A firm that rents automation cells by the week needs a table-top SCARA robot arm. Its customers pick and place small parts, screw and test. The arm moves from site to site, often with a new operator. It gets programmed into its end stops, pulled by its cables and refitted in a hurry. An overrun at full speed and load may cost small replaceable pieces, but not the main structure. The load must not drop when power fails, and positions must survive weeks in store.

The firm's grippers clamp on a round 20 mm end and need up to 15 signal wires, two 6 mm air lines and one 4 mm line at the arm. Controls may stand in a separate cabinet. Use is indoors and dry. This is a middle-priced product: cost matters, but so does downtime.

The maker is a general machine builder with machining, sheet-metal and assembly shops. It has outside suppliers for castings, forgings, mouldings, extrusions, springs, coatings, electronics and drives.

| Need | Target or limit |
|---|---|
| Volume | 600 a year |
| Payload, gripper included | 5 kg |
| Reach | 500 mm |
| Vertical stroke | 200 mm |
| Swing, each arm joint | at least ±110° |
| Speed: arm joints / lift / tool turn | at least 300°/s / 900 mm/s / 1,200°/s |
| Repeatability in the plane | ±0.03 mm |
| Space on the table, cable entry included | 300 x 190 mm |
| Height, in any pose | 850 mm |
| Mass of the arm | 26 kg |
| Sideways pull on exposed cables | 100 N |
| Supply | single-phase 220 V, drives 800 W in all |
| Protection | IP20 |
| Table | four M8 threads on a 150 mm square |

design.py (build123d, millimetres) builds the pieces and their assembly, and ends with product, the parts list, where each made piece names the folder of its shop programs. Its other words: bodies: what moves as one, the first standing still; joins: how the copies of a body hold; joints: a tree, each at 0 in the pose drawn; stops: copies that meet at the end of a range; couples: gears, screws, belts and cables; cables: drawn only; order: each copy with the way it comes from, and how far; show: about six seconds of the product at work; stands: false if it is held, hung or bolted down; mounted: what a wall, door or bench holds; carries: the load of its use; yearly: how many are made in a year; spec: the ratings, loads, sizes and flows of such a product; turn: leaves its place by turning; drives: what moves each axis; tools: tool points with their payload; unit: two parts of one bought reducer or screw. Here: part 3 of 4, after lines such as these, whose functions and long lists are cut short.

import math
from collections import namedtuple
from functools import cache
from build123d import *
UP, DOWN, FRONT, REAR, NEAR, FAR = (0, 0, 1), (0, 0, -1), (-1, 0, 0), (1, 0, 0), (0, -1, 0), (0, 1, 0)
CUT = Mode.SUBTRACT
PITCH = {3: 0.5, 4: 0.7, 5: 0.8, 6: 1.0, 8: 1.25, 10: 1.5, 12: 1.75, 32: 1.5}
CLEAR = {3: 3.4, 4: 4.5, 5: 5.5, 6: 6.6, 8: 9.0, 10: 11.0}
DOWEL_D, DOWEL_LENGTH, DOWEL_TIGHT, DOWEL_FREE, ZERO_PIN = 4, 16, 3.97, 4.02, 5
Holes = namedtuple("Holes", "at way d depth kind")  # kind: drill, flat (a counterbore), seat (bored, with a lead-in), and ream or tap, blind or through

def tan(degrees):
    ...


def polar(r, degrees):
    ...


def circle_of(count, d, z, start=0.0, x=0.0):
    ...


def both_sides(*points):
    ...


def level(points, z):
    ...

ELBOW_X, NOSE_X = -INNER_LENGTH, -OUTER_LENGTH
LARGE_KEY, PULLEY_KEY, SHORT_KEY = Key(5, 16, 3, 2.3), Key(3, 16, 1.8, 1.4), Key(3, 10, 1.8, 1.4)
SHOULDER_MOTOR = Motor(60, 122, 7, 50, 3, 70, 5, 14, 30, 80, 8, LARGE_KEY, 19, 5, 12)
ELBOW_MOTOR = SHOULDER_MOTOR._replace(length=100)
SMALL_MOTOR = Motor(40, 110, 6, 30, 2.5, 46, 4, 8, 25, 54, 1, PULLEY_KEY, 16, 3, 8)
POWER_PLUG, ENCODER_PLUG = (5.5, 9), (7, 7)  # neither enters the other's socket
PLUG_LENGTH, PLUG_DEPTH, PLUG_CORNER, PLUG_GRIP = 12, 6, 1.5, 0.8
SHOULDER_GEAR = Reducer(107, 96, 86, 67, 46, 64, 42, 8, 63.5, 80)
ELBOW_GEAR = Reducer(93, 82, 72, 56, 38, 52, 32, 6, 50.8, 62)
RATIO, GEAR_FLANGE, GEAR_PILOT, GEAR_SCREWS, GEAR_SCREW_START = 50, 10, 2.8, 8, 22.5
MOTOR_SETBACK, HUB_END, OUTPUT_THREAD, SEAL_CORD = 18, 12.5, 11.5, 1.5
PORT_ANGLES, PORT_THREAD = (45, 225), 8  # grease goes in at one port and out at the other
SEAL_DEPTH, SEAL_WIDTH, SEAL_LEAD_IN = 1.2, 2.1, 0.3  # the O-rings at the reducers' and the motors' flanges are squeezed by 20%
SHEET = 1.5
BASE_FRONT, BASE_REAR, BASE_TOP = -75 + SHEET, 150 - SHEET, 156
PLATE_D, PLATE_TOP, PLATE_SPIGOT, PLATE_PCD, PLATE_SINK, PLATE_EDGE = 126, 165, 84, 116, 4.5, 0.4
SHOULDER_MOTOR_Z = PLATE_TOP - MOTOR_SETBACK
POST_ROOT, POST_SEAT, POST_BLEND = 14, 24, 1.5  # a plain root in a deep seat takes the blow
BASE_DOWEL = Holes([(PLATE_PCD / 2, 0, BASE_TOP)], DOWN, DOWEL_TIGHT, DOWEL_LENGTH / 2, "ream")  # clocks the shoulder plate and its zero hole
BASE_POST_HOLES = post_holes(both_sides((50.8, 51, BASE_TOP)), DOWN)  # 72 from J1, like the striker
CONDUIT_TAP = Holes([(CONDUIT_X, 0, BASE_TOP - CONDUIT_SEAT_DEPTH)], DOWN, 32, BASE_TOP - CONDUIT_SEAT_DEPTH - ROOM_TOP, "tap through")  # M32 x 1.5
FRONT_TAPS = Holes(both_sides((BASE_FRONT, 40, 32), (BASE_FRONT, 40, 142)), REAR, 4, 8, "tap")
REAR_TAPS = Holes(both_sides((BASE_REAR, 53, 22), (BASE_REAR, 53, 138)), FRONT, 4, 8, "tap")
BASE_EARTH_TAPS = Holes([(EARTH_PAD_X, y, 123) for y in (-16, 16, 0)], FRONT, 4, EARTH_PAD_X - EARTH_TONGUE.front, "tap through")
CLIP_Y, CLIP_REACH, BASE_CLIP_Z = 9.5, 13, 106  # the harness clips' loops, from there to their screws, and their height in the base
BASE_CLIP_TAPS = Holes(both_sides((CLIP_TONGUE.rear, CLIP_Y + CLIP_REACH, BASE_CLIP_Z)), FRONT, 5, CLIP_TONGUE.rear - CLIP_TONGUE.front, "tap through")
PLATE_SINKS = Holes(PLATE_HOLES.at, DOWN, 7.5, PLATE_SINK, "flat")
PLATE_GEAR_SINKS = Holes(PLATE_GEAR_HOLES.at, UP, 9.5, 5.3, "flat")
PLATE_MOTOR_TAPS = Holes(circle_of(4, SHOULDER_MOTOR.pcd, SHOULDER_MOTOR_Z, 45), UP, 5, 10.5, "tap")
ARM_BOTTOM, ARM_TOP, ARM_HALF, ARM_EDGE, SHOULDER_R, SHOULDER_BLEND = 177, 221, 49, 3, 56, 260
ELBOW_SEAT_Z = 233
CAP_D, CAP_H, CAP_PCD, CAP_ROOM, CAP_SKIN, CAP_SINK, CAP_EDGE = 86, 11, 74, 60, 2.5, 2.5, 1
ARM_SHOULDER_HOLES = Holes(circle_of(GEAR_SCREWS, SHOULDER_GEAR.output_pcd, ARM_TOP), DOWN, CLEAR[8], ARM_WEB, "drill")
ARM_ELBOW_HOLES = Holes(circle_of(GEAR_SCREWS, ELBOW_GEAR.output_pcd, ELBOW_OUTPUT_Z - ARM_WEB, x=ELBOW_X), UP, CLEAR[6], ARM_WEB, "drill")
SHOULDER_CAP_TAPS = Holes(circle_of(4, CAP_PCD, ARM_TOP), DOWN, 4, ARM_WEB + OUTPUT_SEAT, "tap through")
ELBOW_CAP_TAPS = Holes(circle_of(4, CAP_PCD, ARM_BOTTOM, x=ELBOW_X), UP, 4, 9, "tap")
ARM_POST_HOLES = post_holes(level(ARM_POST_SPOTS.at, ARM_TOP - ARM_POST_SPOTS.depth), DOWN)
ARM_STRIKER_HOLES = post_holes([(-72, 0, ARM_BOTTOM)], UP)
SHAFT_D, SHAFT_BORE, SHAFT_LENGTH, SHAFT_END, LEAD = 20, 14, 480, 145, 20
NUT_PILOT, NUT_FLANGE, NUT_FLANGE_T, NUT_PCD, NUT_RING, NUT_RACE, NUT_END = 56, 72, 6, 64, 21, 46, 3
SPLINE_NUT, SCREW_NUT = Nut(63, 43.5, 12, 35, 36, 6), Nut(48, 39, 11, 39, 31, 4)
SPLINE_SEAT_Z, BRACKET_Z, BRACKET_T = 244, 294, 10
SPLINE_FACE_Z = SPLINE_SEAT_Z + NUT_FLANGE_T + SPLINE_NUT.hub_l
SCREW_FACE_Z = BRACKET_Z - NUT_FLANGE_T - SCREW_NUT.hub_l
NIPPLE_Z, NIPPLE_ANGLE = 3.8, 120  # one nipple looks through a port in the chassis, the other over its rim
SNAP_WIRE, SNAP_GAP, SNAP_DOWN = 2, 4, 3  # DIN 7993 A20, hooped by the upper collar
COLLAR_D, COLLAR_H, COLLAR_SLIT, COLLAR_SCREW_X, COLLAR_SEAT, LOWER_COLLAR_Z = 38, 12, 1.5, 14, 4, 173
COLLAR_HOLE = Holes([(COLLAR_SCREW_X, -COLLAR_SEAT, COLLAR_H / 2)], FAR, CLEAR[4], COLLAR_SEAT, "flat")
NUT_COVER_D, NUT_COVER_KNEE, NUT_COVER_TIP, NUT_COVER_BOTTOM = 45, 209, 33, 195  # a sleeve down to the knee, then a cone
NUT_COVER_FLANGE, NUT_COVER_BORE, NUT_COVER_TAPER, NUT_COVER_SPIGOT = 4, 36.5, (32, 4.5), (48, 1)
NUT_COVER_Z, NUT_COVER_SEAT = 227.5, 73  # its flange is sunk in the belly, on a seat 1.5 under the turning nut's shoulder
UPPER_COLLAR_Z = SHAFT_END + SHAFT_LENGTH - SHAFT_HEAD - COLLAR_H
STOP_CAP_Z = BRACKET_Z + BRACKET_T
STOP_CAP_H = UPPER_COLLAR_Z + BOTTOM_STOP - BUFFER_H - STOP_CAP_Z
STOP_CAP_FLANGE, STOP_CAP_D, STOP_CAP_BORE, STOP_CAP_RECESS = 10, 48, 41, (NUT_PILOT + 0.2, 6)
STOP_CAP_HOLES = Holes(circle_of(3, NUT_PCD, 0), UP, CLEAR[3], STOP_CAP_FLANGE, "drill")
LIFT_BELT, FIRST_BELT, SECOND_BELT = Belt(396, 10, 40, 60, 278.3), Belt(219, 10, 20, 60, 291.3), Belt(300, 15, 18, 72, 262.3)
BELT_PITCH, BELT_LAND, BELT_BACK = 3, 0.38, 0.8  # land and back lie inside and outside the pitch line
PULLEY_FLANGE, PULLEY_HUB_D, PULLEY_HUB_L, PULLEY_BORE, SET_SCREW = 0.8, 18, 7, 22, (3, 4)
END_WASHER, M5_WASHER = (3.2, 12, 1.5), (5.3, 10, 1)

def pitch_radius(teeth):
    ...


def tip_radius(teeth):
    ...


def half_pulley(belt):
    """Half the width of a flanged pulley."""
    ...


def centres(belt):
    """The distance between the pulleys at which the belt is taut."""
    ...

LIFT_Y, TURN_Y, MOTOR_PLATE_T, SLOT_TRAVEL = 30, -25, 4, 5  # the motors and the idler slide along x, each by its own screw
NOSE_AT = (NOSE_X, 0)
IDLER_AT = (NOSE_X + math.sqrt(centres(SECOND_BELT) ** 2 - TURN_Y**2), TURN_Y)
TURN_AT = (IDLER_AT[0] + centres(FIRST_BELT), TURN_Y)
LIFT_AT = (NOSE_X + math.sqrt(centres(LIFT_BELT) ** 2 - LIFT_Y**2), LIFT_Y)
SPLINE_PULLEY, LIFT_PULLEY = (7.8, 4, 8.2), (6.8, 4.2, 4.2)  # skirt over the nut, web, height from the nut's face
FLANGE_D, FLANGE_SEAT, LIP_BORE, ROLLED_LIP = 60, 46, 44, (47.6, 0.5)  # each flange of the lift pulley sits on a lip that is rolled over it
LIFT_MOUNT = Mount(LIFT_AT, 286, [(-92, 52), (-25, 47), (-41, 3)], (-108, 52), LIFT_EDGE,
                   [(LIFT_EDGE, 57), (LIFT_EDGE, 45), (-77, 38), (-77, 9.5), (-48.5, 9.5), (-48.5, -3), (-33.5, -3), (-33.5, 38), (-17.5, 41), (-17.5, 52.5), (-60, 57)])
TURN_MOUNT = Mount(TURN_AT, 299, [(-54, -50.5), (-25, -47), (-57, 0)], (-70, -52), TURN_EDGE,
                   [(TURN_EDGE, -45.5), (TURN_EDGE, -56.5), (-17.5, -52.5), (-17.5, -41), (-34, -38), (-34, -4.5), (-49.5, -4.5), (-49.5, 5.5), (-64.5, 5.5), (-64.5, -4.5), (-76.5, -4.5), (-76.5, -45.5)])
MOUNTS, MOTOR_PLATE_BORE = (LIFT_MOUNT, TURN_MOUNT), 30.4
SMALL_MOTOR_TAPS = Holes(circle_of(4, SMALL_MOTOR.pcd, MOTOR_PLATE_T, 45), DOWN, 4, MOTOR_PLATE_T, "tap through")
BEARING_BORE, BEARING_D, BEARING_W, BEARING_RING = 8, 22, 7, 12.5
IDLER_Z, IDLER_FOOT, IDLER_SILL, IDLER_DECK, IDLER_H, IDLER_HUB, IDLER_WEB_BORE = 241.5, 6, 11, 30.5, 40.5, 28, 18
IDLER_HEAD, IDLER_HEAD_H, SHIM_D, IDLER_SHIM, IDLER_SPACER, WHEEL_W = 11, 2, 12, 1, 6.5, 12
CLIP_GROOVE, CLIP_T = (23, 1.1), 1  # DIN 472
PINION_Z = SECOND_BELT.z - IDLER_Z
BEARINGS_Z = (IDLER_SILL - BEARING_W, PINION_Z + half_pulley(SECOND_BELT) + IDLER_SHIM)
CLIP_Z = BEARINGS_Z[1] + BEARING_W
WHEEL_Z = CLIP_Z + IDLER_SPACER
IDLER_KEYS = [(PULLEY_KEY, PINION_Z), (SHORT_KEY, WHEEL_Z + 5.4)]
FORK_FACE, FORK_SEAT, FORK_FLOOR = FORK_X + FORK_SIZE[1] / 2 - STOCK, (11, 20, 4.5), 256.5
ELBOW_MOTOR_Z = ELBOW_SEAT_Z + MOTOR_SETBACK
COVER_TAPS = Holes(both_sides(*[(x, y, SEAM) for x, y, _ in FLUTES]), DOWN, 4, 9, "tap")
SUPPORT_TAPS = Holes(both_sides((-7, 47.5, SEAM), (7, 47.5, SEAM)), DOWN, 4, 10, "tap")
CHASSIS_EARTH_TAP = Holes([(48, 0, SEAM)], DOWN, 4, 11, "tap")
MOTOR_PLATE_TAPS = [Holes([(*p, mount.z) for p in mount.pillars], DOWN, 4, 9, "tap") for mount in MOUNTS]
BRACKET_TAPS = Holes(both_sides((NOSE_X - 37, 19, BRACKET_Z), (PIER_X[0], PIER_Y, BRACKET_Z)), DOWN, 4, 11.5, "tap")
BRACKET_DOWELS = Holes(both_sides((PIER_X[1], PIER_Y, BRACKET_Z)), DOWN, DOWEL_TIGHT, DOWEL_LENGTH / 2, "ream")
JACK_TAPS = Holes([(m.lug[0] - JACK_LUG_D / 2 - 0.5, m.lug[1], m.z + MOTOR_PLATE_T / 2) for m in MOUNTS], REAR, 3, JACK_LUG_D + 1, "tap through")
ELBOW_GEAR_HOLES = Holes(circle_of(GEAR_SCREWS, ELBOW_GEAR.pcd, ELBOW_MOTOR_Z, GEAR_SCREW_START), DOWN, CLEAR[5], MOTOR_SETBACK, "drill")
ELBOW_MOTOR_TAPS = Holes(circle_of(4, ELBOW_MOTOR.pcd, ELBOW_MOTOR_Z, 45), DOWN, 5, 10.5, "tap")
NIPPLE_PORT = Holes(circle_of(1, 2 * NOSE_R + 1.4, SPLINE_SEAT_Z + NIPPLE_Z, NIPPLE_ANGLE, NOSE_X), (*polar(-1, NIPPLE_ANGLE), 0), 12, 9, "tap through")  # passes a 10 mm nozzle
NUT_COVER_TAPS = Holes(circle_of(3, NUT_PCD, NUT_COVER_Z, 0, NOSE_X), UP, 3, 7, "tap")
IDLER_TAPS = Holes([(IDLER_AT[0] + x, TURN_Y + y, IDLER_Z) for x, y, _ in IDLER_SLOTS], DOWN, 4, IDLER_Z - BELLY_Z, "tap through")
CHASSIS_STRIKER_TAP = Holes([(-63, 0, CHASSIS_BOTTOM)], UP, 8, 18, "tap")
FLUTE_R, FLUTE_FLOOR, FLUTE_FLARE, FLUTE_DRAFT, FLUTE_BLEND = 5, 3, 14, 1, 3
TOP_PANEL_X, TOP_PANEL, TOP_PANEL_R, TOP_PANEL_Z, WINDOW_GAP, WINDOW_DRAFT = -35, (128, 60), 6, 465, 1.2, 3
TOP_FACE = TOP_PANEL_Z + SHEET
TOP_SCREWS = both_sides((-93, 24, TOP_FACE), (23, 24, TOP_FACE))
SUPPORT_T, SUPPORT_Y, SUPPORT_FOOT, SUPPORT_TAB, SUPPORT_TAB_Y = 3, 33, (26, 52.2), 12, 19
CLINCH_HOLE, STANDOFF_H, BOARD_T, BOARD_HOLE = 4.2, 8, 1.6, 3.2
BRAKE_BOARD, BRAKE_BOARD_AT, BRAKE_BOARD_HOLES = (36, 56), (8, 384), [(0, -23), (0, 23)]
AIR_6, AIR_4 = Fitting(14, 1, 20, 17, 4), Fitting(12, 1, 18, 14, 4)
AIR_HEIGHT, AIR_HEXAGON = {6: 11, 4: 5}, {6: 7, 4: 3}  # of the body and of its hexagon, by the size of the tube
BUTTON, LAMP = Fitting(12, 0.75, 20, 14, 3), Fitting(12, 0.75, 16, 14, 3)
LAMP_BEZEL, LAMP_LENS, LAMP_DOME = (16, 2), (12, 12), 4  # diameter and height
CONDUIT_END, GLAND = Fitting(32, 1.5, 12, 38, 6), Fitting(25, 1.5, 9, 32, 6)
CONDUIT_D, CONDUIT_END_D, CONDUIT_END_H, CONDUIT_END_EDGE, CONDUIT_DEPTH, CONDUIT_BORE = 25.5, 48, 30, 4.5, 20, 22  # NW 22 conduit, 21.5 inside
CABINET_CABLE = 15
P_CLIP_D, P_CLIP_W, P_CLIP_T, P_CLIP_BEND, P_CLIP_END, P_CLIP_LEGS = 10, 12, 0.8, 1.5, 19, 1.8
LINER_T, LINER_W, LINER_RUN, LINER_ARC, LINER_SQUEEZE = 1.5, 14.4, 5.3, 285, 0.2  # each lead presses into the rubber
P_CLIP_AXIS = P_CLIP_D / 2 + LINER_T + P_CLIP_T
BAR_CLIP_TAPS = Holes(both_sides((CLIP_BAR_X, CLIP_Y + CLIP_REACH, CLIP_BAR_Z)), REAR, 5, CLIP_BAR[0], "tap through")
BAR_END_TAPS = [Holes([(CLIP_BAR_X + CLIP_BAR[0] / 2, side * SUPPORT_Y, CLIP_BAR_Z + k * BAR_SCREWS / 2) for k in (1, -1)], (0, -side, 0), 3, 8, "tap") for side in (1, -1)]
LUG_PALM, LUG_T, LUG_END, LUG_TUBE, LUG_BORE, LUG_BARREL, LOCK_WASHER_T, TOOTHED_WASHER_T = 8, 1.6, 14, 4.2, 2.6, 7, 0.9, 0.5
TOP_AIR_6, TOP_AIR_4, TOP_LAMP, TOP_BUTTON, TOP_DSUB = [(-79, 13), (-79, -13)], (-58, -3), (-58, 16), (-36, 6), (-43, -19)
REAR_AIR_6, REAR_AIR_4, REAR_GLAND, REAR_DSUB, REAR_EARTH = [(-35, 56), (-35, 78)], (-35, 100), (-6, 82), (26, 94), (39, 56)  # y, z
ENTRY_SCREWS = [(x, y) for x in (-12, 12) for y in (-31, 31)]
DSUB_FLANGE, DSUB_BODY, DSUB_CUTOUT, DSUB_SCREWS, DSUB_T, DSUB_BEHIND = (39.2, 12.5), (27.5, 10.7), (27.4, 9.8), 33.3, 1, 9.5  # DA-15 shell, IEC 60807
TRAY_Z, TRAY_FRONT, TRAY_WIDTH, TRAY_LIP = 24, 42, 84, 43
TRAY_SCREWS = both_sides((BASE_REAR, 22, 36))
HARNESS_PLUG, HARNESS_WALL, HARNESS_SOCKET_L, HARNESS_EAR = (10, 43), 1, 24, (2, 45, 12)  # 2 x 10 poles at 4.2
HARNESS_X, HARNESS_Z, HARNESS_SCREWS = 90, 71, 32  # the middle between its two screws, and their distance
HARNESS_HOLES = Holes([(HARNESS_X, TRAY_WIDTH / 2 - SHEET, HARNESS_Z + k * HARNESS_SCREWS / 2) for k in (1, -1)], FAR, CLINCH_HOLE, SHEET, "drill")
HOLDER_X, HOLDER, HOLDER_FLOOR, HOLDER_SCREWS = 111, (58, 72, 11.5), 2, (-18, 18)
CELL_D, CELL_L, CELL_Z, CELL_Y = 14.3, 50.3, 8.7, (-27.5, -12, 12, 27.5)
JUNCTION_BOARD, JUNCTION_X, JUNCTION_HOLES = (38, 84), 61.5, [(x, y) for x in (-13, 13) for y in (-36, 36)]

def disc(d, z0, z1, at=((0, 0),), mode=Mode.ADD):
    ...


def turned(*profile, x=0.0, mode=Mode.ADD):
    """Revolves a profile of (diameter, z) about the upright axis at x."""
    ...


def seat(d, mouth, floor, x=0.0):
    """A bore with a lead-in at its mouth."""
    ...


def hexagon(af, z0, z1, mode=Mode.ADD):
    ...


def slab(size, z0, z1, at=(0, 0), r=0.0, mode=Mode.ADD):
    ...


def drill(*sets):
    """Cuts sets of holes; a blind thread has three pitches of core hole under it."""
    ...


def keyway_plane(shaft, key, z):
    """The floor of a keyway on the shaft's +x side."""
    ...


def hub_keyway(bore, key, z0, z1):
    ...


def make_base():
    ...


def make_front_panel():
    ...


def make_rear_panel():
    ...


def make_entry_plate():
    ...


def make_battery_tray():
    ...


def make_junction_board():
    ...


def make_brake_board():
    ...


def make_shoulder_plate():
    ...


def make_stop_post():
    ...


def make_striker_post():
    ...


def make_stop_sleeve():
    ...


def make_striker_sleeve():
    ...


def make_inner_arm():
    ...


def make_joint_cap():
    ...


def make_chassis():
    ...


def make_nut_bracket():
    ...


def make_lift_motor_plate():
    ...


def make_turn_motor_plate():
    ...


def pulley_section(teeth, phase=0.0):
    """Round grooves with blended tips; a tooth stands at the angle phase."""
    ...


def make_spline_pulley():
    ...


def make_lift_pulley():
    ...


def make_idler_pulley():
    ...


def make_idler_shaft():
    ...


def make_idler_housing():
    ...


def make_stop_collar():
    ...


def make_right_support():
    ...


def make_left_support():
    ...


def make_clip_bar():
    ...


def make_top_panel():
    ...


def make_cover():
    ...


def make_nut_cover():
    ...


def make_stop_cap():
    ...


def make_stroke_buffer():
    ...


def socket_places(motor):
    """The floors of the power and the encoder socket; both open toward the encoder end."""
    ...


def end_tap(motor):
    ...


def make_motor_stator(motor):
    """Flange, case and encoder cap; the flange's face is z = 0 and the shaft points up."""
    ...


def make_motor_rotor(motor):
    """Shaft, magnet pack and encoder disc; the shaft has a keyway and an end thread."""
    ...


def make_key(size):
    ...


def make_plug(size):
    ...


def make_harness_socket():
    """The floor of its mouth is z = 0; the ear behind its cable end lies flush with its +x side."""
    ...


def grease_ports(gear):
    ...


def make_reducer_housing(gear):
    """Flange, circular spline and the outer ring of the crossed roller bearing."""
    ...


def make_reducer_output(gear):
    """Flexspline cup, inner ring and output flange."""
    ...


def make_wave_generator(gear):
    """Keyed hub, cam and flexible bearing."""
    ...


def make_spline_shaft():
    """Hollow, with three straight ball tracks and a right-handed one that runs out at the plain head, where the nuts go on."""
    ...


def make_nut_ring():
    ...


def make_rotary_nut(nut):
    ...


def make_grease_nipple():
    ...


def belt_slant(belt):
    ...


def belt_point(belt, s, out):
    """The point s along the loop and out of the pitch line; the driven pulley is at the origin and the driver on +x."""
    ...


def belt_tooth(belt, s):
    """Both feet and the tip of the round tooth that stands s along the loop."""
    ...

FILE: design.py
def make_belt(belt):
    run = centres(belt) * math.cos(belt_slant(belt))
    teeth = [belt_tooth(belt, (k + 0.5) * BELT_PITCH) for k in range(belt.length // BELT_PITCH)]
    inside = [edge for tooth, following in zip(teeth, teeth[1:] + teeth[:1]) for edge in (Edge.make_three_point_arc(*tooth), Edge.make_line(tooth[2], following[0]))]
    (x0, y0), (x1, y1) = belt_point(belt, 0, BELT_BACK), belt_point(belt, run, BELT_BACK)
    with BuildLine() as back:
        Line((x0, y0), (x1, y1))
        ThreePointArc((x1, y1), (centres(belt) + pitch_radius(belt.driver) + BELT_BACK, 0), (x1, -y1))
        Line((x1, -y1), (x0, -y0))
        ThreePointArc((x0, -y0), (-pitch_radius(belt.driven) - BELT_BACK, 0), (x0, y0))
    with BuildPart() as loop:
        extrude(Face(back.wire(), [Wire(inside)]), belt.width, dir=UP)
    return loop.part


def belt_heading(driven_at, driver_at):
    return math.degrees(math.atan2(driver_at[1] - driven_at[1], driver_at[0] - driven_at[0]))


def tooth_phases(belt, driven_at, driver_at):
    """The angles by which the driven and the driving pulley are turned, so that their teeth stand in the belt's gaps."""
    start = belt_heading(driven_at, driver_at) + 90 - math.degrees(belt_slant(belt))
    run = centres(belt) * math.cos(belt_slant(belt))
    return start % (360 / belt.driven), (start + math.degrees(run / pitch_radius(belt.driver))) % (360 / belt.driver)


def hub_taps(belt):
    """Two set screws at right angles: one bears on the key, the other on the shaft."""
    z, r = -half_pulley(belt) - PULLEY_HUB_L / 2, PULLEY_HUB_D / 2
    wall = r - SMALL_MOTOR.shaft / 2
    return Holes([(r, 0, z)], FRONT, SET_SCREW[0], wall - PULLEY_KEY.width + PULLEY_KEY.in_shaft, "tap through"), Holes([(0, r, z)], NEAR, SET_SCREW[0], wall, "tap through")


def make_stock_pulley(belt, hub, phase=0.0):
    """A belt's flanged driver, with its teeth centred on z = 0, its keyway on +x, and its hub, if it has one, below."""
    half = half_pulley(belt)
    with BuildPart() as pulley:
        extrude(pulley_section(belt.driver, phase), half, both=True)
        for side in (1, -1):
            disc(2 * tip_radius(belt.driver) + 3, side * (half - PULLEY_FLANGE), side * half)
        if hub:
            disc(PULLEY_HUB_D, -half - PULLEY_HUB_L, -half)
            drill(*[taps._replace(depth=PULLEY_HUB_D / 2) for taps in hub_taps(belt)])
        disc(BEARING_BORE, -half - PULLEY_HUB_L, half, mode=CUT)
        hub_keyway(BEARING_BORE, PULLEY_KEY, -half - PULLEY_HUB_L, half)
    return pulley.part


def make_pulley_flange():
    """The face that guides the belt is z = 0; the rim flares away from it."""
    knee = 2 * tip_radius(LIFT_BELT.driven)
    flare = (FLANGE_D - knee) / 2 * tan(10)
    with BuildPart() as flange:
        turned((FLANGE_SEAT, 0), (knee, 0), (FLANGE_D, flare), (FLANGE_D, PULLEY_FLANGE + flare), (knee, PULLEY_FLANGE), (FLANGE_SEAT, PULLEY_FLANGE))
    return flange.part


# ======== Bought fittings: the panel's outer face is z = 0

def make_air_fitting(fitting, tube):
    top = AIR_HEIGHT[tube]
    with BuildPart() as body:
        disc(fitting.thread, -fitting.behind, 0)
        hexagon(fitting.af, 0, AIR_HEXAGON[tube])
        disc(fitting.thread - 1, AIR_HEXAGON[tube], top)
        disc(tube + 0.1, -fitting.behind, top, mode=CUT)
        disc(tube + 3, top - 5, top, mode=CUT)
    return body.part


def make_release_ring(fitting, tube):
    top = AIR_HEIGHT[tube]
    with BuildPart() as ring:
        turned((tube + 0.1, top - 5), (tube + 3, top - 5), (tube + 3, top + 1), (fitting.thread - 2, top + 1), (fitting.thread - 2, top + 4), (tube + 0.1, top + 4))
    return ring.part


def make_panel_nut(fitting):
    with BuildPart() as nut:
        hexagon(fitting.af, -SHEET - fitting.nut, -SHEET)
        disc(fitting.thread, -SHEET - fitting.nut, -SHEET, mode=CUT)
    return nut.part


def make_conduit_fitting():
    with BuildPart() as fitting:
        disc(CONDUIT_END_D, 0, CONDUIT_END_H)
        fillet(fitting.edges().group_by(Axis.Z)[-1], CONDUIT_END_EDGE)
        disc(CONDUIT_END.thread, -CONDUIT_END.behind, 0)
        seat(CONDUIT_D + 0.6, CONDUIT_END_H, CONDUIT_END_H - CONDUIT_DEPTH)
        seat(CONDUIT_BORE, -CONDUIT_END.behind, CONDUIT_END_H)
    return fitting.part


@cache
def make_p_clip_band():
    """The lower leg lies on z = 0, the leads run along y above x = 0, and the screw stands at +x."""
    r, bend, upper = P_CLIP_AXIS - P_CLIP_T / 2, P_CLIP_BEND + P_CLIP_T / 2, P_CLIP_LEGS - P_CLIP_T / 2
    fall = math.degrees(math.asin((P_CLIP_AXIS - upper - bend) / (r + bend)))
    knee = polar(r + bend, fall)[0]
    with BuildPart() as band:
        with BuildLine(Plane.XZ) as path:
            Line((P_CLIP_END, P_CLIP_T / 2), (0, P_CLIP_T / 2))
            CenterArc((0, P_CLIP_AXIS), r, -90, -270 - fall)
            CenterArc((knee, upper + bend), bend, 180 - fall, 90 + fall)
            Line((knee, upper), (P_CLIP_END, upper))
        with BuildSketch(Plane((P_CLIP_END, 0, P_CLIP_T / 2), x_dir=FAR, z_dir=FRONT)):
            Rectangle(P_CLIP_W, P_CLIP_T)
        sweep(path=path.line)
        disc(M5_WASHER[0], 0, P_CLIP_AXIS, [(CLIP_REACH, 0)], CUT)
        fillet(band.edges().filter_by(Axis.Z).group_by(Axis.X)[-1], 0.4 * P_CLIP_W)
    return band.part

@cache
def make_p_clip_liner():
    """A rubber channel that lines the band and grips its edges."""
    with BuildPart() as liner:
        with BuildSketch(Plane.YZ) as channel:
            with Locations((0, LINER_T / 2)):
                Rectangle(LINER_W, LINER_T + 2 * P_CLIP_T)
            with Locations((0, P_CLIP_T / 2)):
                Rectangle(P_CLIP_W + 0.1, P_CLIP_T + 0.1, mode=CUT)
            with Locations((0, -0.5)):
                Rectangle(P_CLIP_W - 4, 1.2, mode=CUT)
        extrude(amount=LINER_RUN)
        revolve(channel.sketch, Axis((0, 0, P_CLIP_AXIS), FAR), LINER_ARC)
        split(bisect_by=Plane.XY)
    return liner.part


def make_earth_lug():
    with BuildPart() as lug:
        disc(LUG_PALM, 0, LUG_T)
        slab((LUG_PALM, LUG_TUBE + 1), 0, LUG_T, (LUG_PALM / 2, 0))
        with Locations(Plane((LUG_END - LUG_BARREL / 2, 0, LUG_TUBE / 2 + 0.1), z_dir=REAR)):
            Cylinder(LUG_TUBE / 2, LUG_BARREL)
            Cylinder(LUG_BORE / 2, LUG_BARREL, mode=CUT)
        disc(4.3, 0, LUG_T, mode=CUT)
    return lug.part


def make_cable_gland():
    with BuildPart() as gland:
        disc(GLAND.thread, -GLAND.behind, 0)
        hexagon(30, 0, 7)
        turned((0, 7), (26, 7), (26, 26), (21, 31), (0, 31))
        hexagon(30, 11, 25)
        disc(CABINET_CABLE, -GLAND.behind, 31, mode=CUT)
    return gland.part


def make_brake_button():
    with BuildPart() as button:
        disc(BUTTON.thread, -BUTTON.behind, 0)
        disc(19, 0, 12)
        disc(15, 8, 12, mode=CUT)
    return button.part


def make_button_cap():
    with BuildPart() as cap:
        disc(15, 8, 13.5)
        fillet(cap.edges().group_by(Axis.Z)[-1], 1)
    return cap.part


def make_status_lamp():
    with BuildPart() as lamp:
        disc(LAMP.thread, -LAMP.behind, 0)
        for d, height in (LAMP_BEZEL, LAMP_LENS):
            disc(d, 0, height)
        fillet(lamp.edges().group_by(Axis.Z)[-1], LAMP_DOME)
    return lamp.part


def make_user_socket():
    """The back of its flange is z = 0; it is mounted from behind the panel."""
    with BuildPart() as socket:
        slab(DSUB_FLANGE, 0, DSUB_T, r=1)
        slab(DSUB_BODY, -DSUB_BEHIND, 0, r=2)
        with BuildSketch(Plane.XY.offset(DSUB_T)) as shell:
            Trapezoid(25.2, 7.9, 80)
            fillet(shell.vertices(), 2)
        extrude(amount=6)
        disc(1.1, 3, DSUB_T + 6, [((k - 7) * 1.37, 1.42 if k % 2 else -1.42) for k in range(15)], CUT)
        disc(BOARD_HOLE, 0, DSUB_T, [(side * DSUB_SCREWS / 2, 0) for side in (1, -1)], CUT)
    return socket.part


def make_jack_post():
    with BuildPart() as post:
        hexagon(4.8, 0, 5)
        disc(3, -6, 0)
        disc(2.8, 1, 5, mode=CUT)
    return post.part


def make_battery_holder():
    with BuildPart() as holder:
        slab(HOLDER, 0, HOLDER[2], r=1)
        drill(Holes([(-CELL_L / 2, y, CELL_Z) for y in CELL_Y], REAR, CELL_D, CELL_L, "drill"))
        slab((CELL_L, 7), HOLDER_FLOOR, HOLDER[2], mode=CUT)
        disc(CLEAR[3], 0, HOLDER_FLOOR, [(x, 0) for x in HOLDER_SCREWS], CUT)
    return holder.part


def make_cell():
    with BuildPart() as cell:
        turned((0, 0), (13.5, 0), (CELL_D, 0.5), (CELL_D, 48.6), (13.5, 49.1), (5.1, 49.1), (5.1, CELL_L), (0, CELL_L))
    return cell.part


# ======== Standard parts

def shank(d, length):
    tip = min(0.12 * d, 0.6)
    return [(0, -length), (d - 2 * tip, -length), (d, tip - length), (d, 0)]


@cache
def make_cap_screw(d, length):
    head, key = {3: (5.5, 2.5), 4: (7, 3), 5: (8.5, 4), 6: (10, 5), 8: (13, 6)}[d]  # ISO 4762
    with BuildPart() as screw:
        turned(*shank(d, length), (head, 0), (head, 0.9 * d), (head - 0.18 * d, d), (0, d))
        hexagon(key, 0.45 * d, d, CUT)
    return screw.part


@cache
def make_button_screw(d, length):
    head, height, key = {3: (5.7, 1.65, 2), 4: (7.6, 2.2, 2.5), 5: (9.5, 2.75, 3)}[d]  # ISO 7380
    with BuildPart() as screw:
        turned(*shank(d, length), (head, 0), (head, 0.15 * height), (0.9 * head, 0.4 * height), (0.7 * head, 0.75 * height), (0.41 * head, height), (0, height))
        hexagon(key, 0.4 * height, height, CUT)
    return screw.part


@cache
def make_set_screw(d, length):
    with BuildPart() as screw:  # ISO 4026
        turned(*shank(d, length), (0, 0))
        hexagon(d / 2, -0.39 * length, 0, CUT)
    return screw.part


@cache
def make_ring(bore, d, thickness):
    # A washer, shim, standoff, or a bearing ring without its balls
    with BuildPart() as ring:
        disc(d, 0, thickness)
        disc(bore, 0, thickness, mode=CUT)
    return ring.part


def make_lock_washer():
    with BuildPart() as washer:  # DIN 127 B 4, pressed flat
        add(make_ring(4.6, 7.6, LOCK_WASHER_T))
        slab((4, 0.3), 0, LOCK_WASHER_T, (3, 0), mode=CUT)
    return washer.part


@cache
def make_toothed_washer():
    with BuildPart() as washer:  # DIN 6798 A 4.3, pressed flat
        add(make_ring(4.3, LUG_PALM, TOOTHED_WASHER_T))
        with PolarLocations(LUG_PALM / 2, 11):
            Box(2, 0.4, 2 * TOOTHED_WASHER_T, mode=CUT)
    return washer.part


def make_circlip():
    with BuildPart() as clip:  # DIN 472 22 x 1
        add(make_ring(18.6, CLIP_GROOVE[0], CLIP_T))
        disc(4.2, 0, CLIP_T, both_sides((8.1, 4.6, 0)))
        disc(2, 0, CLIP_T, both_sides((8.1, 4.6, 0)), CUT)
        slab((8, 5.1), 0, CLIP_T, (9, 0), mode=CUT)
    return clip.part


def make_snap_ring():
    gap = math.degrees(2 * math.asin(SNAP_GAP / SHAFT_D))
    with BuildPart() as ring:
        Torus(SHAFT_D / 2, SNAP_WIRE / 2, major_angle=360 - gap, rotation=(0, 0, gap / 2), align=None)
    return ring.part


def make_nut(d):
    af, height = {3: (5.5, 2.4), 4: (7, 3.2)}[d]  # ISO 4032
    with BuildPart() as nut:
        hexagon(af, 0, height)
        disc(d, 0, height, mode=CUT)
    return nut.part


def make_clinch_nut():
    with BuildPart() as nut:
        turned((3, -0.9), (CLINCH_HOLE, -0.9), (CLINCH_HOLE, 0), (6.3, 0), (6.3, 1.5), (3, 1.5))
    return nut.part


def make_dowel():
    with BuildPart() as pin:  # ISO 2338
        disc(DOWEL_D, 0, DOWEL_LENGTH)
        chamfer(pin.edges().filter_by(GeomType.CIRCLE), 0.4)
    return pin.part


def make_o_ring(bore):
    with BuildPart() as ring:
        Torus((bore + SEAL_CORD) / 2, SEAL_CORD / 2)
    return ring.part


# ======== Places

def facing(at, way):
    return Plane(at, z_dir=way).location


def heads(holes, grip=0.0):
    """The places of the screws in a set of holes, their heads grip outside its mouths."""
    return [facing(Vector(p) - Vector(holes.way) * grip, -Vector(holes.way)) for p in holes.at]


def belt_place(belt, driven_at, driver_at):
    return ELBOW * Location((*driven_at, belt.z - belt.width / 2), belt_heading(driven_at, driver_at))


def key_place(motor):
    return keyway_plane(motor.shaft, motor.key, motor.key_z).location


FLIP = Rot(180, 0, 0)
ELBOW = Pos(ELBOW_X, 0, 0)
NOSE = ELBOW * Pos(NOSE_X, 0, 0)
SPLINE_PHASE, PINION_PHASE = tooth_phases(SECOND_BELT, NOSE_AT, IDLER_AT)
WHEEL_PHASE, TURN_PHASE = tooth_phases(FIRST_BELT, IDLER_AT, TURN_AT)
SCREW_PHASE, LIFT_PHASE = tooth_phases(LIFT_BELT, NOSE_AT, LIFT_AT)
SHOULDER_MOTOR_ON, SHOULDER_GEAR_ON = Pos(0, 0, SHOULDER_MOTOR_Z), Pos(0, 0, PLATE_TOP)
SHOULDER_HOUSING_ON = SHOULDER_GEAR_ON * Rot(0, 0, 45)  # its grease ports look to the sides, clear of the stop posts
ELBOW_MOTOR_ON, ELBOW_GEAR_ON = ELBOW * Pos(0, 0, ELBOW_MOTOR_Z) * FLIP, ELBOW * Pos(0, 0, ELBOW_SEAT_Z) * FLIP
LIFT_MOTOR_ON, TURN_MOTOR_ON = (ELBOW * Pos(*mount.at, mount.z + MOTOR_PLATE_T) * FLIP for mount in MOUNTS)
LIFT_ROTOR_ON, TURN_ROTOR_ON = LIFT_MOTOR_ON * Rot(0, 0, -LIFT_PHASE), TURN_MOTOR_ON * Rot(0, 0, -TURN_PHASE)
LIFT_DRIVER_ON = ELBOW * Location((*LIFT_AT, LIFT_BELT.z), LIFT_PHASE)
TURN_DRIVER_ON = ELBOW * Location((*TURN_AT, FIRST_BELT.z), TURN_PHASE)
IDLER_ON = ELBOW * Pos(*IDLER_AT, IDLER_Z)
IDLER_SHAFT_ON = IDLER_ON * Rot(0, 0, WHEEL_PHASE)
DRAW_ON = ELBOW * facing((FORK_FACE, TURN_Y, SECOND_BELT.z), REAR)
SHAFT_ENDS_ON = [on * Pos(0, 0, SMALL_MOTOR.shaft_l) for on in (LIFT_ROTOR_ON, TURN_ROTOR_ON)] + [IDLER_SHAFT_ON * Pos(0, 0, WHEEL_Z + WHEEL_W)]
SPLINE_RING_ON, SCREW_RING_ON = NOSE * Pos(0, 0, SPLINE_SEAT_Z), NOSE * Pos(0, 0, BRACKET_Z) * FLIP
RINGS_ON = [SPLINE_RING_ON * Rot(0, 0, NIPPLE_ANGLE), SCREW_RING_ON * Rot(0, 0, -NIPPLE_ANGLE)]
SPLINE_PULLEY_ON = NOSE * Location((0, 0, SPLINE_FACE_Z), SPLINE_PHASE)
LIFT_PULLEY_ON = NOSE * Location((0, 0, SCREW_FACE_Z), SCREW_PHASE) * FLIP
COLLARS_ON = [NOSE * Location((0, 0, z), 180) for z in (LOWER_COLLAR_Z, UPPER_COLLAR_Z)]
BUFFERS_ON = [NOSE * Pos(0, 0, NUT_COVER_BOTTOM) * FLIP, NOSE * Pos(0, 0, STOP_CAP_Z + STOP_CAP_H)]
*POSTS_ON, STRIKER_ON = [at for _, floor, _ in (BASE_POST_HOLES, ARM_POST_HOLES, ARM_STRIKER_HOLES) for at in heads(floor)]
TOP_ON = ELBOW * Pos(0, 0, TOP_FACE)
REAR_ON = Plane.YZ.offset(BASE_REAR + SHEET).location
ENTRY_ON = REAR_ON * Pos(*REAR_GLAND)
GLAND_ON = ENTRY_ON * Location((0, 0, SHEET), 30)
AIR_6_ON = [TOP_ON * Pos(*p) for p in TOP_AIR_6] + [REAR_ON * Location(p, 30) for p in REAR_AIR_6]
AIR_4_ON = [TOP_ON * Pos(*TOP_AIR_4), REAR_ON * Location(REAR_AIR_4, 30)]
DSUBS_ON = [TOP_ON * Pos(*TOP_DSUB), REAR_ON * Location(REAR_DSUB, 90)]
JACK_POSTS_ON = [on * Pos(side * DSUB_SCREWS / 2, 0, 0) for on in DSUBS_ON for side in (1, -1)]
BRAKE_BOARD_ON = ELBOW * Pos(BRAKE_BOARD_AT[0], SUPPORT_Y + SUPPORT_T - STANDOFF_H, BRAKE_BOARD_AT[1]) * Rot(90, 0, 0)
JUNCTION_ON = Pos(JUNCTION_X, 0, TRAY_Z + STANDOFF_H)
BOARD_HOLES_ON = [JUNCTION_ON * Pos(*p) for p in JUNCTION_HOLES] + [BRAKE_BOARD_ON * Pos(*p) for p in BRAKE_BOARD_HOLES]
HOLDER_ON = Pos(HOLDER_X, 0, TRAY_Z + SHEET)
CLINCH_ON = ([facing((x - SHEET, y, z), FRONT) for x, y, z in TRAY_SCREWS] + [facing((HOLDER_X + x, 0, TRAY_Z), DOWN) for x in HOLDER_SCREWS]
             + [ELBOW * facing(p, DOWN) for p in level(TOP_SCREWS, TOP_PANEL_Z - SUPPORT_T)] + [facing((x, y + SHEET, z), FAR) for x, y, z in HARNESS_HOLES.at]
             + [ENTRY_ON * Pos(*p, -SHEET) * FLIP for p in ENTRY_SCREWS])
MOTORS_ON = [(SHOULDER_MOTOR_ON, SHOULDER_MOTOR), (ELBOW_MOTOR_ON, ELBOW_MOTOR), (LIFT_MOTOR_ON, SMALL_MOTOR), (TURN_MOTOR_ON, SMALL_MOTOR)]
POWER_PLUGS_ON, ENCODER_PLUGS_ON = ([on * Pos(*socket_places(motor)[k]) for on, motor in MOTORS_ON] for k in (0, 1))
HARNESS_ON = Plane((HARNESS_X - HARNESS_EAR[2] / 2 - HARNESS_SOCKET_L + PLUG_DEPTH, TRAY_WIDTH / 2 - SHEET - HARNESS_WALL - HARNESS_PLUG[0] / 2, HARNESS_Z), x_dir=FAR, z_dir=REAR).location
CLIPS_ON = [on * Plane((x, side * CLIP_Y, z), x_dir=(0, side, 0), z_dir=-Vector(taps.way)).location
            for on, taps in ((ELBOW, BAR_CLIP_TAPS), (Location(), BASE_CLIP_TAPS)) for (x, _, z), side in zip(taps.at, (1, -1))]
PANEL_EARTH_ON = Plane((BASE_REAR, *REAR_EARTH), x_dir=UP, z_dir=FRONT).location
EARTHS_ON = [*[Plane(p, x_dir=DOWN, z_dir=REAR).location for p in BASE_EARTH_TAPS.at], ELBOW * Location(CHASSIS_EARTH_TAP.at[0], 125), PANEL_EARTH_ON]
LUGS_ON = [on * Pos(0, 0, TOOTHED_WASHER_T) for on in EARTHS_ON]
WASHER_T, JACK_LENGTH = 0.8, 16

if __name__ == "__main__":
    cap, post, sleeve, collar, buffer = make_joint_cap(), make_stop_post(), make_stop_sleeve(), make_stop_collar(), make_stroke_buffer()
    small_stator, small_rotor, nut_ring = make_motor_stator(SMALL_MOTOR), make_motor_rotor(SMALL_MOTOR), make_nut_ring()
    pinion_key_on, wheel_key_on = (IDLER_SHAFT_ON * keyway_plane(BEARING_BORE, *key).location for key in IDLER_KEYS)
    assembly = Compound(children=[
        Location() * make_base(),  # Base-1
        Plane.YZ.offset(BASE_FRONT - SHEET).location * make_front_panel(),  # Front panel-1
        Plane.YZ.offset(BASE_REAR).location * make_rear_panel(),  # Rear panel-1
        *[at * make_button_screw(4, 8) for at in heads(FRONT_TAPS, SHEET) + heads(REAR_TAPS, SHEET)],  # Panel screw
        Location() * make_battery_tray(),  # Battery tray-1
        *[facing((x + SHEET, y, z), REAR) * make_button_screw(3, 6) for x, y, z in TRAY_SCREWS],  # Tray screw
        *[at * make_clinch_nut() for at in CLINCH_ON],  # Clinch nut
        HOLDER_ON * make_battery_holder(),  # Battery holder-1
        *[HOLDER_ON * Pos(x, 0, HOLDER_FLOOR) * make_button_screw(3, 6) for x in HOLDER_SCREWS],  # Holder screw
        *[HOLDER_ON * facing((-CELL_L / 2, y, CELL_Z), REAR) * make_cell() for y in CELL_Y],  # Backup cell
        JUNCTION_ON * make_junction_board(),  # Junction board-1
        BRAKE_BOARD_ON * make_brake_board(),  # Brake board-1
        *[at * Pos(0, 0, -STANDOFF_H) * make_ring(3, CLINCH_HOLE, STANDOFF_H) for at in BOARD_HOLES_ON],  # Standoff
        *[at * Pos(0, 0, BOARD_T) * make_button_screw(3, 6) for at in BOARD_HOLES_ON],  # Board screw
        ENTRY_ON * make_entry_plate(),  # Entry plate-1
        *[ENTRY_ON * Pos(*p, SHEET) * make_button_screw(3, 6) for p in ENTRY_SCREWS],  # Entry plate screw
        GLAND_ON * make_cable_gland(),  # Cable gland-1
        GLAND_ON * make_panel_nut(GLAND),  # Gland nut-1
        HARNESS_ON * make_harness_socket(),  # Harness socket-1
        HARNESS_ON * make_plug(HARNESS_PLUG),  # Harness plug-1
        *[at * make_button_screw(3, 6) for at in heads(HARNESS_HOLES, HARNESS_EAR[0])],  # Socket screw
        Location() * make_shoulder_plate(),  # Shoulder plate-1
        *[at * make_cap_screw(4, 12) for at in heads(PLATE_SINKS, -PLATE_SINK)],  # Shoulder plate screw
        SHOULDER_MOTOR_ON * make_motor_stator(SHOULDER_MOTOR),  # Shoulder motor-1
        SHOULDER_MOTOR_ON * make_motor_rotor(SHOULDER_MOTOR),  # Shoulder rotor-1
        SHOULDER_HOUSING_ON * make_reducer_housing(SHOULDER_GEAR),  # Shoulder reducer-1
        SHOULDER_GEAR_ON * make_reducer_output(SHOULDER_GEAR),  # Shoulder flexspline-1
        SHOULDER_GEAR_ON * make_wave_generator(SHOULDER_GEAR),  # Shoulder wave generator-1
        SHOULDER_GEAR_ON * Pos(0, 0, SEAL_DEPTH / 2) * make_o_ring(SHOULDER_GEAR.seal),  # Shoulder O-ring-1
        *[at * Pos(0, 0, SEAL_DEPTH / 2) * make_o_ring(SHOULDER_MOTOR.pilot) for at in (SHOULDER_MOTOR_ON, ELBOW_MOTOR_ON)],  # Motor O-ring
        *[SHOULDER_HOUSING_ON * heads(port)[0] * make_set_screw(5, 8) for port in grease_ports(SHOULDER_GEAR)],  # Shoulder grease plug
        *[at * make_cap_screw(5, 12) for at in heads(PLATE_GEAR_SINKS, -PLATE_GEAR_SINKS.depth)],  # Shoulder reducer screw
        *[at * make_cap_screw(5, 16) for at in heads(PLATE_MOTOR_TAPS, SHOULDER_MOTOR.flange)],  # Shoulder motor screw
        *[at * key_place(SHOULDER_MOTOR) * make_key(LARGE_KEY) for at in (SHOULDER_MOTOR_ON, ELBOW_MOTOR_ON)],  # Key
        *[at * Pos(0, 0, HUB_END) * make_ring(5.3, 20, 1.5) for at in (SHOULDER_GEAR_ON, ELBOW_GEAR_ON)],  # End washer
        *[at * Pos(0, 0, HUB_END + 1.5) * make_cap_screw(5, 12) for at in (SHOULDER_GEAR_ON, ELBOW_GEAR_ON)],  # End screw
        Location() * make_inner_arm(),  # Inner arm-1
        *[at * make_cap_screw(8, 20) for at in heads(ARM_SHOULDER_HOLES)],  # Shoulder arm screw
        *[at * make_cap_screw(6, 20) for at in heads(ARM_ELBOW_HOLES)],  # Elbow arm screw
        *[at * cap for at in (Pos(0, 0, ARM_TOP), Pos(ELBOW_X, 0, ARM_BOTTOM) * FLIP)],  # Joint cap
        *[at * make_button_screw(4, 16) for taps in (SHOULDER_CAP_TAPS, ELBOW_CAP_TAPS) for at in heads(taps, CAP_H - CAP_SINK)],  # Cap screw
        *[at * post for at in POSTS_ON],  # Stop post
        *[at * Pos(0, 0, POST_SEAT) * sleeve for at in POSTS_ON],  # Stop sleeve
        STRIKER_ON * make_striker_post(),  # Striker post-1
        STRIKER_ON * Pos(0, 0, POST_SEAT) * make_striker_sleeve(),  # Striker sleeve-1
        ELBOW * heads(CHASSIS_STRIKER_TAP)[0] * make_cap_screw(8, 16),  # Striker screw-1
        ELBOW * make_chassis(),  # Chassis-1
        ELBOW_MOTOR_ON * make_motor_stator(ELBOW_MOTOR),  # Elbow motor-1
        ELBOW_MOTOR_ON * make_motor_rotor(ELBOW_MOTOR),  # Elbow rotor-1
        ELBOW_GEAR_ON * make_reducer_housing(ELBOW_GEAR),  # Elbow reducer-1
        ELBOW_GEAR_ON * make_reducer_output(ELBOW_GEAR),  # Elbow flexspline-1
        ELBOW_GEAR_ON * make_wave_generator(ELBOW_GEAR),  # Elbow wave generator-1
        ELBOW_GEAR_ON * Pos(0, 0, SEAL_DEPTH / 2) * make_o_ring(ELBOW_GEAR.seal),  # Elbow O-ring-1
        *[ELBOW_GEAR_ON * heads(port, 16 - PORT_THREAD)[0] * make_set_screw(5, 16) for port in grease_ports(ELBOW_GEAR)],  # Elbow grease plug
        *[ELBOW * at * make_cap_screw(5, 25) for at in heads(ELBOW_GEAR_HOLES)],  # Elbow reducer screw
        *[ELBOW * at * make_cap_screw(5, 16) for at in heads(ELBOW_MOTOR_TAPS, ELBOW_MOTOR.flange)],  # Elbow motor screw
        NOSE * Location((0, 0, SHAFT_END), SPLINE_PHASE) * make_spline_shaft(),  # Spline shaft-1
        RINGS_ON[0] * nut_ring,  # Spline nut ring-1
        SPLINE_RING_ON * Rot(0, 0, SPLINE_PHASE) * make_rotary_nut(SPLINE_NUT),  # Spline nut-1
        RINGS_ON[1] * nut_ring,  # Screw nut ring-1
        SCREW_RING_ON * Rot(0, 0, -SCREW_PHASE) * make_rotary_nut(SCREW_NUT),  # Screw nut-1
        *[on * Pos(*p) * make_button_screw(4, 14) for on in (SPLINE_RING_ON, SCREW_RING_ON) for p in circle_of(6, NUT_PCD, NUT_FLANGE_T, 30)],  # Ring screw
        *[on * facing((NUT_FLANGE / 2, 0, NIPPLE_Z), REAR) * make_grease_nipple() for on in RINGS_ON],  # Grease nipple
        ELBOW * heads(NIPPLE_PORT, -0.6)[0] * make_set_screw(12, 8),  # Spline grease plug-1
        *[at * collar for at in COLLARS_ON],  # Stop collar
        *[on * heads(COLLAR_HOLE)[0] * make_cap_screw(4, 12) for on in COLLARS_ON],  # Collar screw
        COLLARS_ON[1] * Pos(0, 0, COLLAR_H - SNAP_DOWN) * make_snap_ring(),  # Snap ring-1
        NOSE * Pos(0, 0, NUT_COVER_Z) * make_nut_cover(),  # Nut cover-1
        *[ELBOW * at * make_button_screw(3, 10) for at in heads(NUT_COVER_TAPS, NUT_COVER_FLANGE)],  # Nut cover screw
        NOSE * Pos(0, 0, STOP_CAP_Z) * make_stop_cap(),  # Stop cap-1
        *[NOSE * Pos(*p) * make_cap_screw(3, 16) for p in level(STOP_CAP_HOLES.at, STOP_CAP_Z + STOP_CAP_FLANGE)],  # Stop cap screw
        *[at * buffer for at in BUFFERS_ON],  # Stroke buffer
        NOSE * Pos(0, 0, BRACKET_Z) * make_nut_bracket(),  # Nut bracket-1
        *[ELBOW * at * make_cap_screw(4, 20) for at in heads(BRACKET_TAPS, BRACKET_T)],  # Bracket screw
        *[on * at * make_dowel() for on, holes in ((ELBOW, BRACKET_DOWELS), (Location(), BASE_DOWEL)) for at in heads(holes, -holes.depth)],  # Dowel
        SPLINE_PULLEY_ON * make_spline_pulley(),  # Spline pulley-1
        *[SPLINE_PULLEY_ON * Pos(*p) * make_button_screw(5, 10) for p in circle_of(SPLINE_NUT.screws, SPLINE_NUT.pcd, SPLINE_PULLEY[1])],  # Spline pulley screw
        LIFT_PULLEY_ON * make_lift_pulley(),  # Lift pulley-1
        *[LIFT_PULLEY_ON * at * make_pulley_flange() for at in (Pos(0, 0, -LIFT_PULLEY[0]) * FLIP, Pos(0, 0, LIFT_PULLEY[2]))],  # Pulley flange
        *[LIFT_PULLEY_ON * Pos(*p) * make_button_screw(5, 10) for p in circle_of(SCREW_NUT.screws, SCREW_NUT.pcd, LIFT_PULLEY[1])],  # Lift pulley screw
        LIFT_MOTOR_ON * small_stator,  # Lift motor-1
        LIFT_ROTOR_ON * small_rotor,  # Lift rotor-1
        TURN_MOTOR_ON * small_stator,  # Turn motor-1
        TURN_ROTOR_ON * small_rotor,  # Turn rotor-1
        ELBOW * Pos(*LIFT_AT, LIFT_MOUNT.z) * make_lift_motor_plate(),  # Lift motor plate-1
        ELBOW * Pos(*TURN_AT, TURN_MOUNT.z) * make_turn_motor_plate(),  # Turn motor plate-1
        *[on * Pos(*p) * FLIP * make_cap_screw(4, 10) for on in (LIFT_MOTOR_ON, TURN_MOTOR_ON) for p in level(SMALL_MOTOR_TAPS.at, -SMALL_MOTOR.flange)],  # Small motor screw
        *[ELBOW * at * make_cap_screw(4, 12) for taps in MOTOR_PLATE_TAPS for at in heads(taps, MOTOR_PLATE_T + WASHER_T)],  # Motor plate screw
        *[ELBOW * at * make_ring(4.3, 9, WASHER_T) for taps, grip in zip([*MOTOR_PLATE_TAPS, IDLER_TAPS], (MOTOR_PLATE_T, MOTOR_PLATE_T, IDLER_FOOT)) for at in heads(taps, grip)],  # Washer
        *[ELBOW * facing((mount.edge - JACK_LENGTH, y, z), FRONT) * make_set_screw(3, JACK_LENGTH) for mount, (_, y, z) in zip(MOUNTS, JACK_TAPS.at)],  # Tension screw
        LIFT_DRIVER_ON * make_stock_pulley(LIFT_BELT, True),  # Lift motor pulley-1
        TURN_DRIVER_ON * make_stock_pulley(FIRST_BELT, True),  # Turn motor pulley-1
        IDLER_SHAFT_ON * Pos(0, 0, WHEEL_Z) * make_idler_pulley(),  # Idler pulley-1
        IDLER_SHAFT_ON * Pos(0, 0, PINION_Z) * make_stock_pulley(SECOND_BELT, False, PINION_PHASE - WHEEL_PHASE),  # Idler pinion-1
        *[at * make_key(PULLEY_KEY) for at in (LIFT_ROTOR_ON * key_place(SMALL_MOTOR), TURN_ROTOR_ON * key_place(SMALL_MOTOR), pinion_key_on)],  # Pulley key
        wheel_key_on * make_key(SHORT_KEY),  # Idler pulley key-1

        *[at * make_ring(*END_WASHER) for at in SHAFT_ENDS_ON],  # Pulley end washer
        *[at * Pos(0, 0, END_WASHER[2]) * make_cap_screw(3, 8) for at in SHAFT_ENDS_ON],  # Pulley end screw
        *[on * heads(taps, SET_SCREW[1] - taps.depth)[0] * make_set_screw(*SET_SCREW) for on, belt in ((LIFT_DRIVER_ON, LIFT_BELT), (TURN_DRIVER_ON, FIRST_BELT)) for taps in hub_taps(belt)],  # Set screw
        belt_place(LIFT_BELT, NOSE_AT, LIFT_AT) * make_belt(LIFT_BELT),  # Lift belt-1
        belt_place(FIRST_BELT, IDLER_AT, TURN_AT) * make_belt(FIRST_BELT),  # First turn belt-1
        belt_place(SECOND_BELT, NOSE_AT, IDLER_AT) * make_belt(SECOND_BELT),  # Second turn belt-1
        IDLER_ON * make_idler_housing(),  # Idler housing-1
        *[ELBOW * at * make_cap_screw(4, 14) for at in heads(IDLER_TAPS, IDLER_FOOT + WASHER_T)],  # Idler screw
        DRAW_ON * make_ring(*M5_WASHER),  # Draw washer-1
        DRAW_ON * Pos(0, 0, M5_WASHER[2]) * make_cap_screw(5, 20),  # Draw screw-1
        IDLER_SHAFT_ON * make_idler_shaft(),  # Idler shaft-1
        *[IDLER_ON * Pos(0, 0, z) * make_ring(BEARING_RING + 0.1, BEARING_D, BEARING_W) for z in BEARINGS_Z],  # Bearing outer ring
        *[IDLER_ON * Pos(0, 0, z) * make_ring(BEARING_BORE, BEARING_RING, BEARING_W) for z in BEARINGS_Z],  # Bearing inner ring
        *[IDLER_ON * Pos(0, 0, z) * make_ring(BEARING_BORE, SHIM_D, IDLER_SHIM) for z in (IDLER_SILL, BEARINGS_Z[1] - IDLER_SHIM)],  # Idler shim
        IDLER_ON * Pos(0, 0, CLIP_Z) * make_ring(BEARING_BORE + 0.1, SHIM_D, IDLER_SPACER),  # Idler spacer-1
        IDLER_ON * Pos(0, 0, CLIP_Z) * make_circlip(),  # Circlip-1
        ELBOW * make_right_support(),  # Right support-1
        ELBOW * make_left_support(),  # Left support-1
        *[ELBOW * at * make_cap_screw(4, 10) for at in heads(SUPPORT_TAPS, SUPPORT_T)],  # Support screw
        ELBOW * Pos(0, 0, TOP_PANEL_Z) * make_top_panel(),  # Top panel-1
        *[ELBOW * Pos(*p) * make_cap_screw(3, 8) for p in TOP_SCREWS],  # Top panel screw
        *[at * make_conduit_fitting() for at in (TOP_ON, Pos(*CONDUIT_TAP.at[0]))],  # Conduit fitting
        ELBOW * make_clip_bar(),  # Clip bar-1
        *[ELBOW * at * make_button_screw(3, 10) for taps in BAR_END_TAPS for at in heads(taps, SUPPORT_T)],  # Clip bar screw
        *[at * make_p_clip_band() for at in CLIPS_ON],  # P-clip band
        *[at * make_p_clip_liner() for at in CLIPS_ON],  # P-clip liner
        *[at * Pos(CLIP_REACH, 0, P_CLIP_LEGS) * make_ring(*M5_WASHER) for at in CLIPS_ON],  # P-clip washer
        *[at * Pos(CLIP_REACH, 0, P_CLIP_LEGS + M5_WASHER[2]) * make_cap_screw(5, 12) for at in CLIPS_ON],  # P-clip screw
        *[at * make_toothed_washer() for at in EARTHS_ON],  # Toothed washer
        *[at * make_earth_lug() for at in LUGS_ON],  # Earth lug
        *[at * Pos(0, 0, LUG_T) * make_lock_washer() for at in LUGS_ON],  # Earth washer
        *[at * Pos(0, 0, LUG_T + LOCK_WASHER_T) * make_cap_screw(4, 12) for at in LUGS_ON[:-1]],  # Earth screw
        REAR_ON * Pos(*REAR_EARTH) * make_button_screw(4, 10),  # Panel earth screw-1
        LUGS_ON[-1] * Pos(0, 0, LUG_T + LOCK_WASHER_T) * make_nut(4),  # Earth nut-1
        TOP_ON * make_panel_nut(CONDUIT_END),  # Conduit nut-1
        *[at * make_air_fitting(AIR_6, 6) for at in AIR_6_ON],  # Large air fitting
        *[at * make_release_ring(AIR_6, 6) for at in AIR_6_ON[::2]],  # Large release ring
        *[at * make_release_ring(AIR_6, 6) for at in AIR_6_ON[1::2]],  # Pale release ring
        *[at * make_panel_nut(AIR_6) for at in AIR_6_ON],  # Large fitting nut
        *[at * make_air_fitting(AIR_4, 4) for at in AIR_4_ON],  # Small air fitting
        *[at * make_release_ring(AIR_4, 4) for at in AIR_4_ON],  # Small release ring
        *[at * make_panel_nut(AIR_4) for at in AIR_4_ON],  # Small fitting nut
        *[at * Pos(0, 0, -SHEET - DSUB_T) * make_user_socket() for at in DSUBS_ON],  # User socket
        *[at * make_jack_post() for at in JACK_POSTS_ON],  # Jack post
        *[at * Location((0, 0, -SHEET - DSUB_T), 30) * FLIP * make_nut(3) for at in JACK_POSTS_ON],  # Jack post nut
        TOP_ON * Pos(*TOP_BUTTON) * make_brake_button(),  # Brake button-1
        TOP_ON * Pos(*TOP_BUTTON) * make_button_cap(),  # Button cap-1
        TOP_ON * Pos(*TOP_BUTTON) * make_panel_nut(BUTTON),  # Button nut-1
        TOP_ON * Pos(*TOP_LAMP) * make_status_lamp(),  # Status lamp-1
        TOP_ON * Pos(*TOP_LAMP) * make_panel_nut(LAMP),  # Lamp nut-1
        *[at * make_plug(POWER_PLUG) for at in POWER_PLUGS_ON],  # Motor plug
        *[at * make_plug(ENCODER_PLUG) for at in ENCODER_PLUGS_ON],  # Encoder plug
        ELBOW * make_cover(),  # Cover-1
        *[ELBOW * at * make_button_screw(4, 10) for at in heads(COVER_TAPS, FLUTE_FLOOR)],  # Cover screw
    ])


# ======== Product

def made(folder, material, finish, **more):
    return {"folder": folder, "material": material, "finish": finish, **more}


def bought(name, material, finish, grams, *threads, **more):
    return {"bought": name, "material": material, "finish": finish, "grams": grams, **({"threads": list(threads)} if threads else {}), **more}


def thread(d, z0, z1, at=(0, 0), pitch=None, male=False):
    return {"male": male, "d": d, "pitch": pitch or PITCH[d], "from": [*at[:2], z0], "to": [*at[:2], z1]}


def tapped(*sets):
    return [{"male": False, "d": h.d, "pitch": PITCH[h.d], "from": list(p), "to": list(Vector(p) + Vector(h.way) * h.depth)} for h in sets for p in h.at]


def barrel(fitting):
    return thread(fitting.thread, 0, -fitting.behind, pitch=fitting.pitch, male=True)


def nut_thread(fitting):
    return thread(fitting.thread, -SHEET, -SHEET - fitting.nut, pitch=fitting.pitch)


def copies(name, *numbers):
    """copies(name, n) are the first n; copies(name, a, b) run from a to b."""
    return [f"{name}-{k}" for k in range(numbers[0] if len(numbers) > 1 else 1, numbers[-1] + 1)]


def reducer_pieces(joint, name, gear, grams):
    return {f"{joint} reducer": bought(name, "alloy steel", "blackened steel", grams[0], *tapped(*grease_ports(gear)), *[thread(5, 0, GEAR_FLANGE, p) for p in circle_of(GEAR_SCREWS, gear.pcd, 0, GEAR_SCREW_START)]),
            f"{joint} flexspline": bought(name, "alloy steel", "bright steel", grams[1], *[thread(gear.screw, gear.length, gear.length - OUTPUT_THREAD, p) for p in circle_of(GEAR_SCREWS, gear.output_pcd, 0)]),
            f"{joint} wave generator": bought(name, "bearing steel", "bright steel", grams[2]),
            f"{joint} O-ring": {"bought": f"ORING {gear.seal}x{SEAL_CORD}", "material": "rubber NBR"}}


def motor_pieces(joint, name, motor, grams):
    return {f"{joint} motor": bought(name, "aluminium", "black paint", grams[0]), f"{joint} rotor": bought(name, "steel", "bright steel", grams[1], *tapped(end_tap(motor)))}


def rotary_nut_pieces(name, nut, grams):
    face, port = NUT_FLANGE_T + nut.hub_l, Holes([(NUT_FLANGE / 2, 0, NIPPLE_Z)], FRONT, 3, 5, "tap")
    return {name: bought(SCREW_SPLINE, "bearing steel", "bright steel", grams, *[thread(5, face, face - 9, p) for p in circle_of(nut.screws, nut.pcd, 0)]),
            f"{name} ring": bought(SCREW_SPLINE, "bearing steel", "bright steel", 190, *tapped(port))}


def belt_piece(belt, grams):
    return bought(f"timing belt round-tooth {BELT_PITCH} mm, GT profile, {belt.width} wide, endless, {belt.length} long, {belt.length // BELT_PITCH} teeth", "rubber", "black rubber", grams, flexible=True)


def pulley_piece(belt, material, finish, grams, *taps):
    return bought(f"timing pulley {BELT_PITCH} mm pitch, GT profile, {belt.driver} teeth, {belt.width} mm belt, bore 8 with keyway", material, finish, grams, *tapped(*taps))


def put(names, way=UP, travel=40):
    return {"put": [names] if isinstance(names, str) else names, "from": list(way), "travel": travel}


def first(*names):
    return {"put": list(names)}


def looped(belt):
    # An endless belt is bent and slipped over its pulleys while they stand close
    return {"put": [belt], "in_place": "wound"}


def radial(degrees):
    return (*polar(1, degrees), 0)
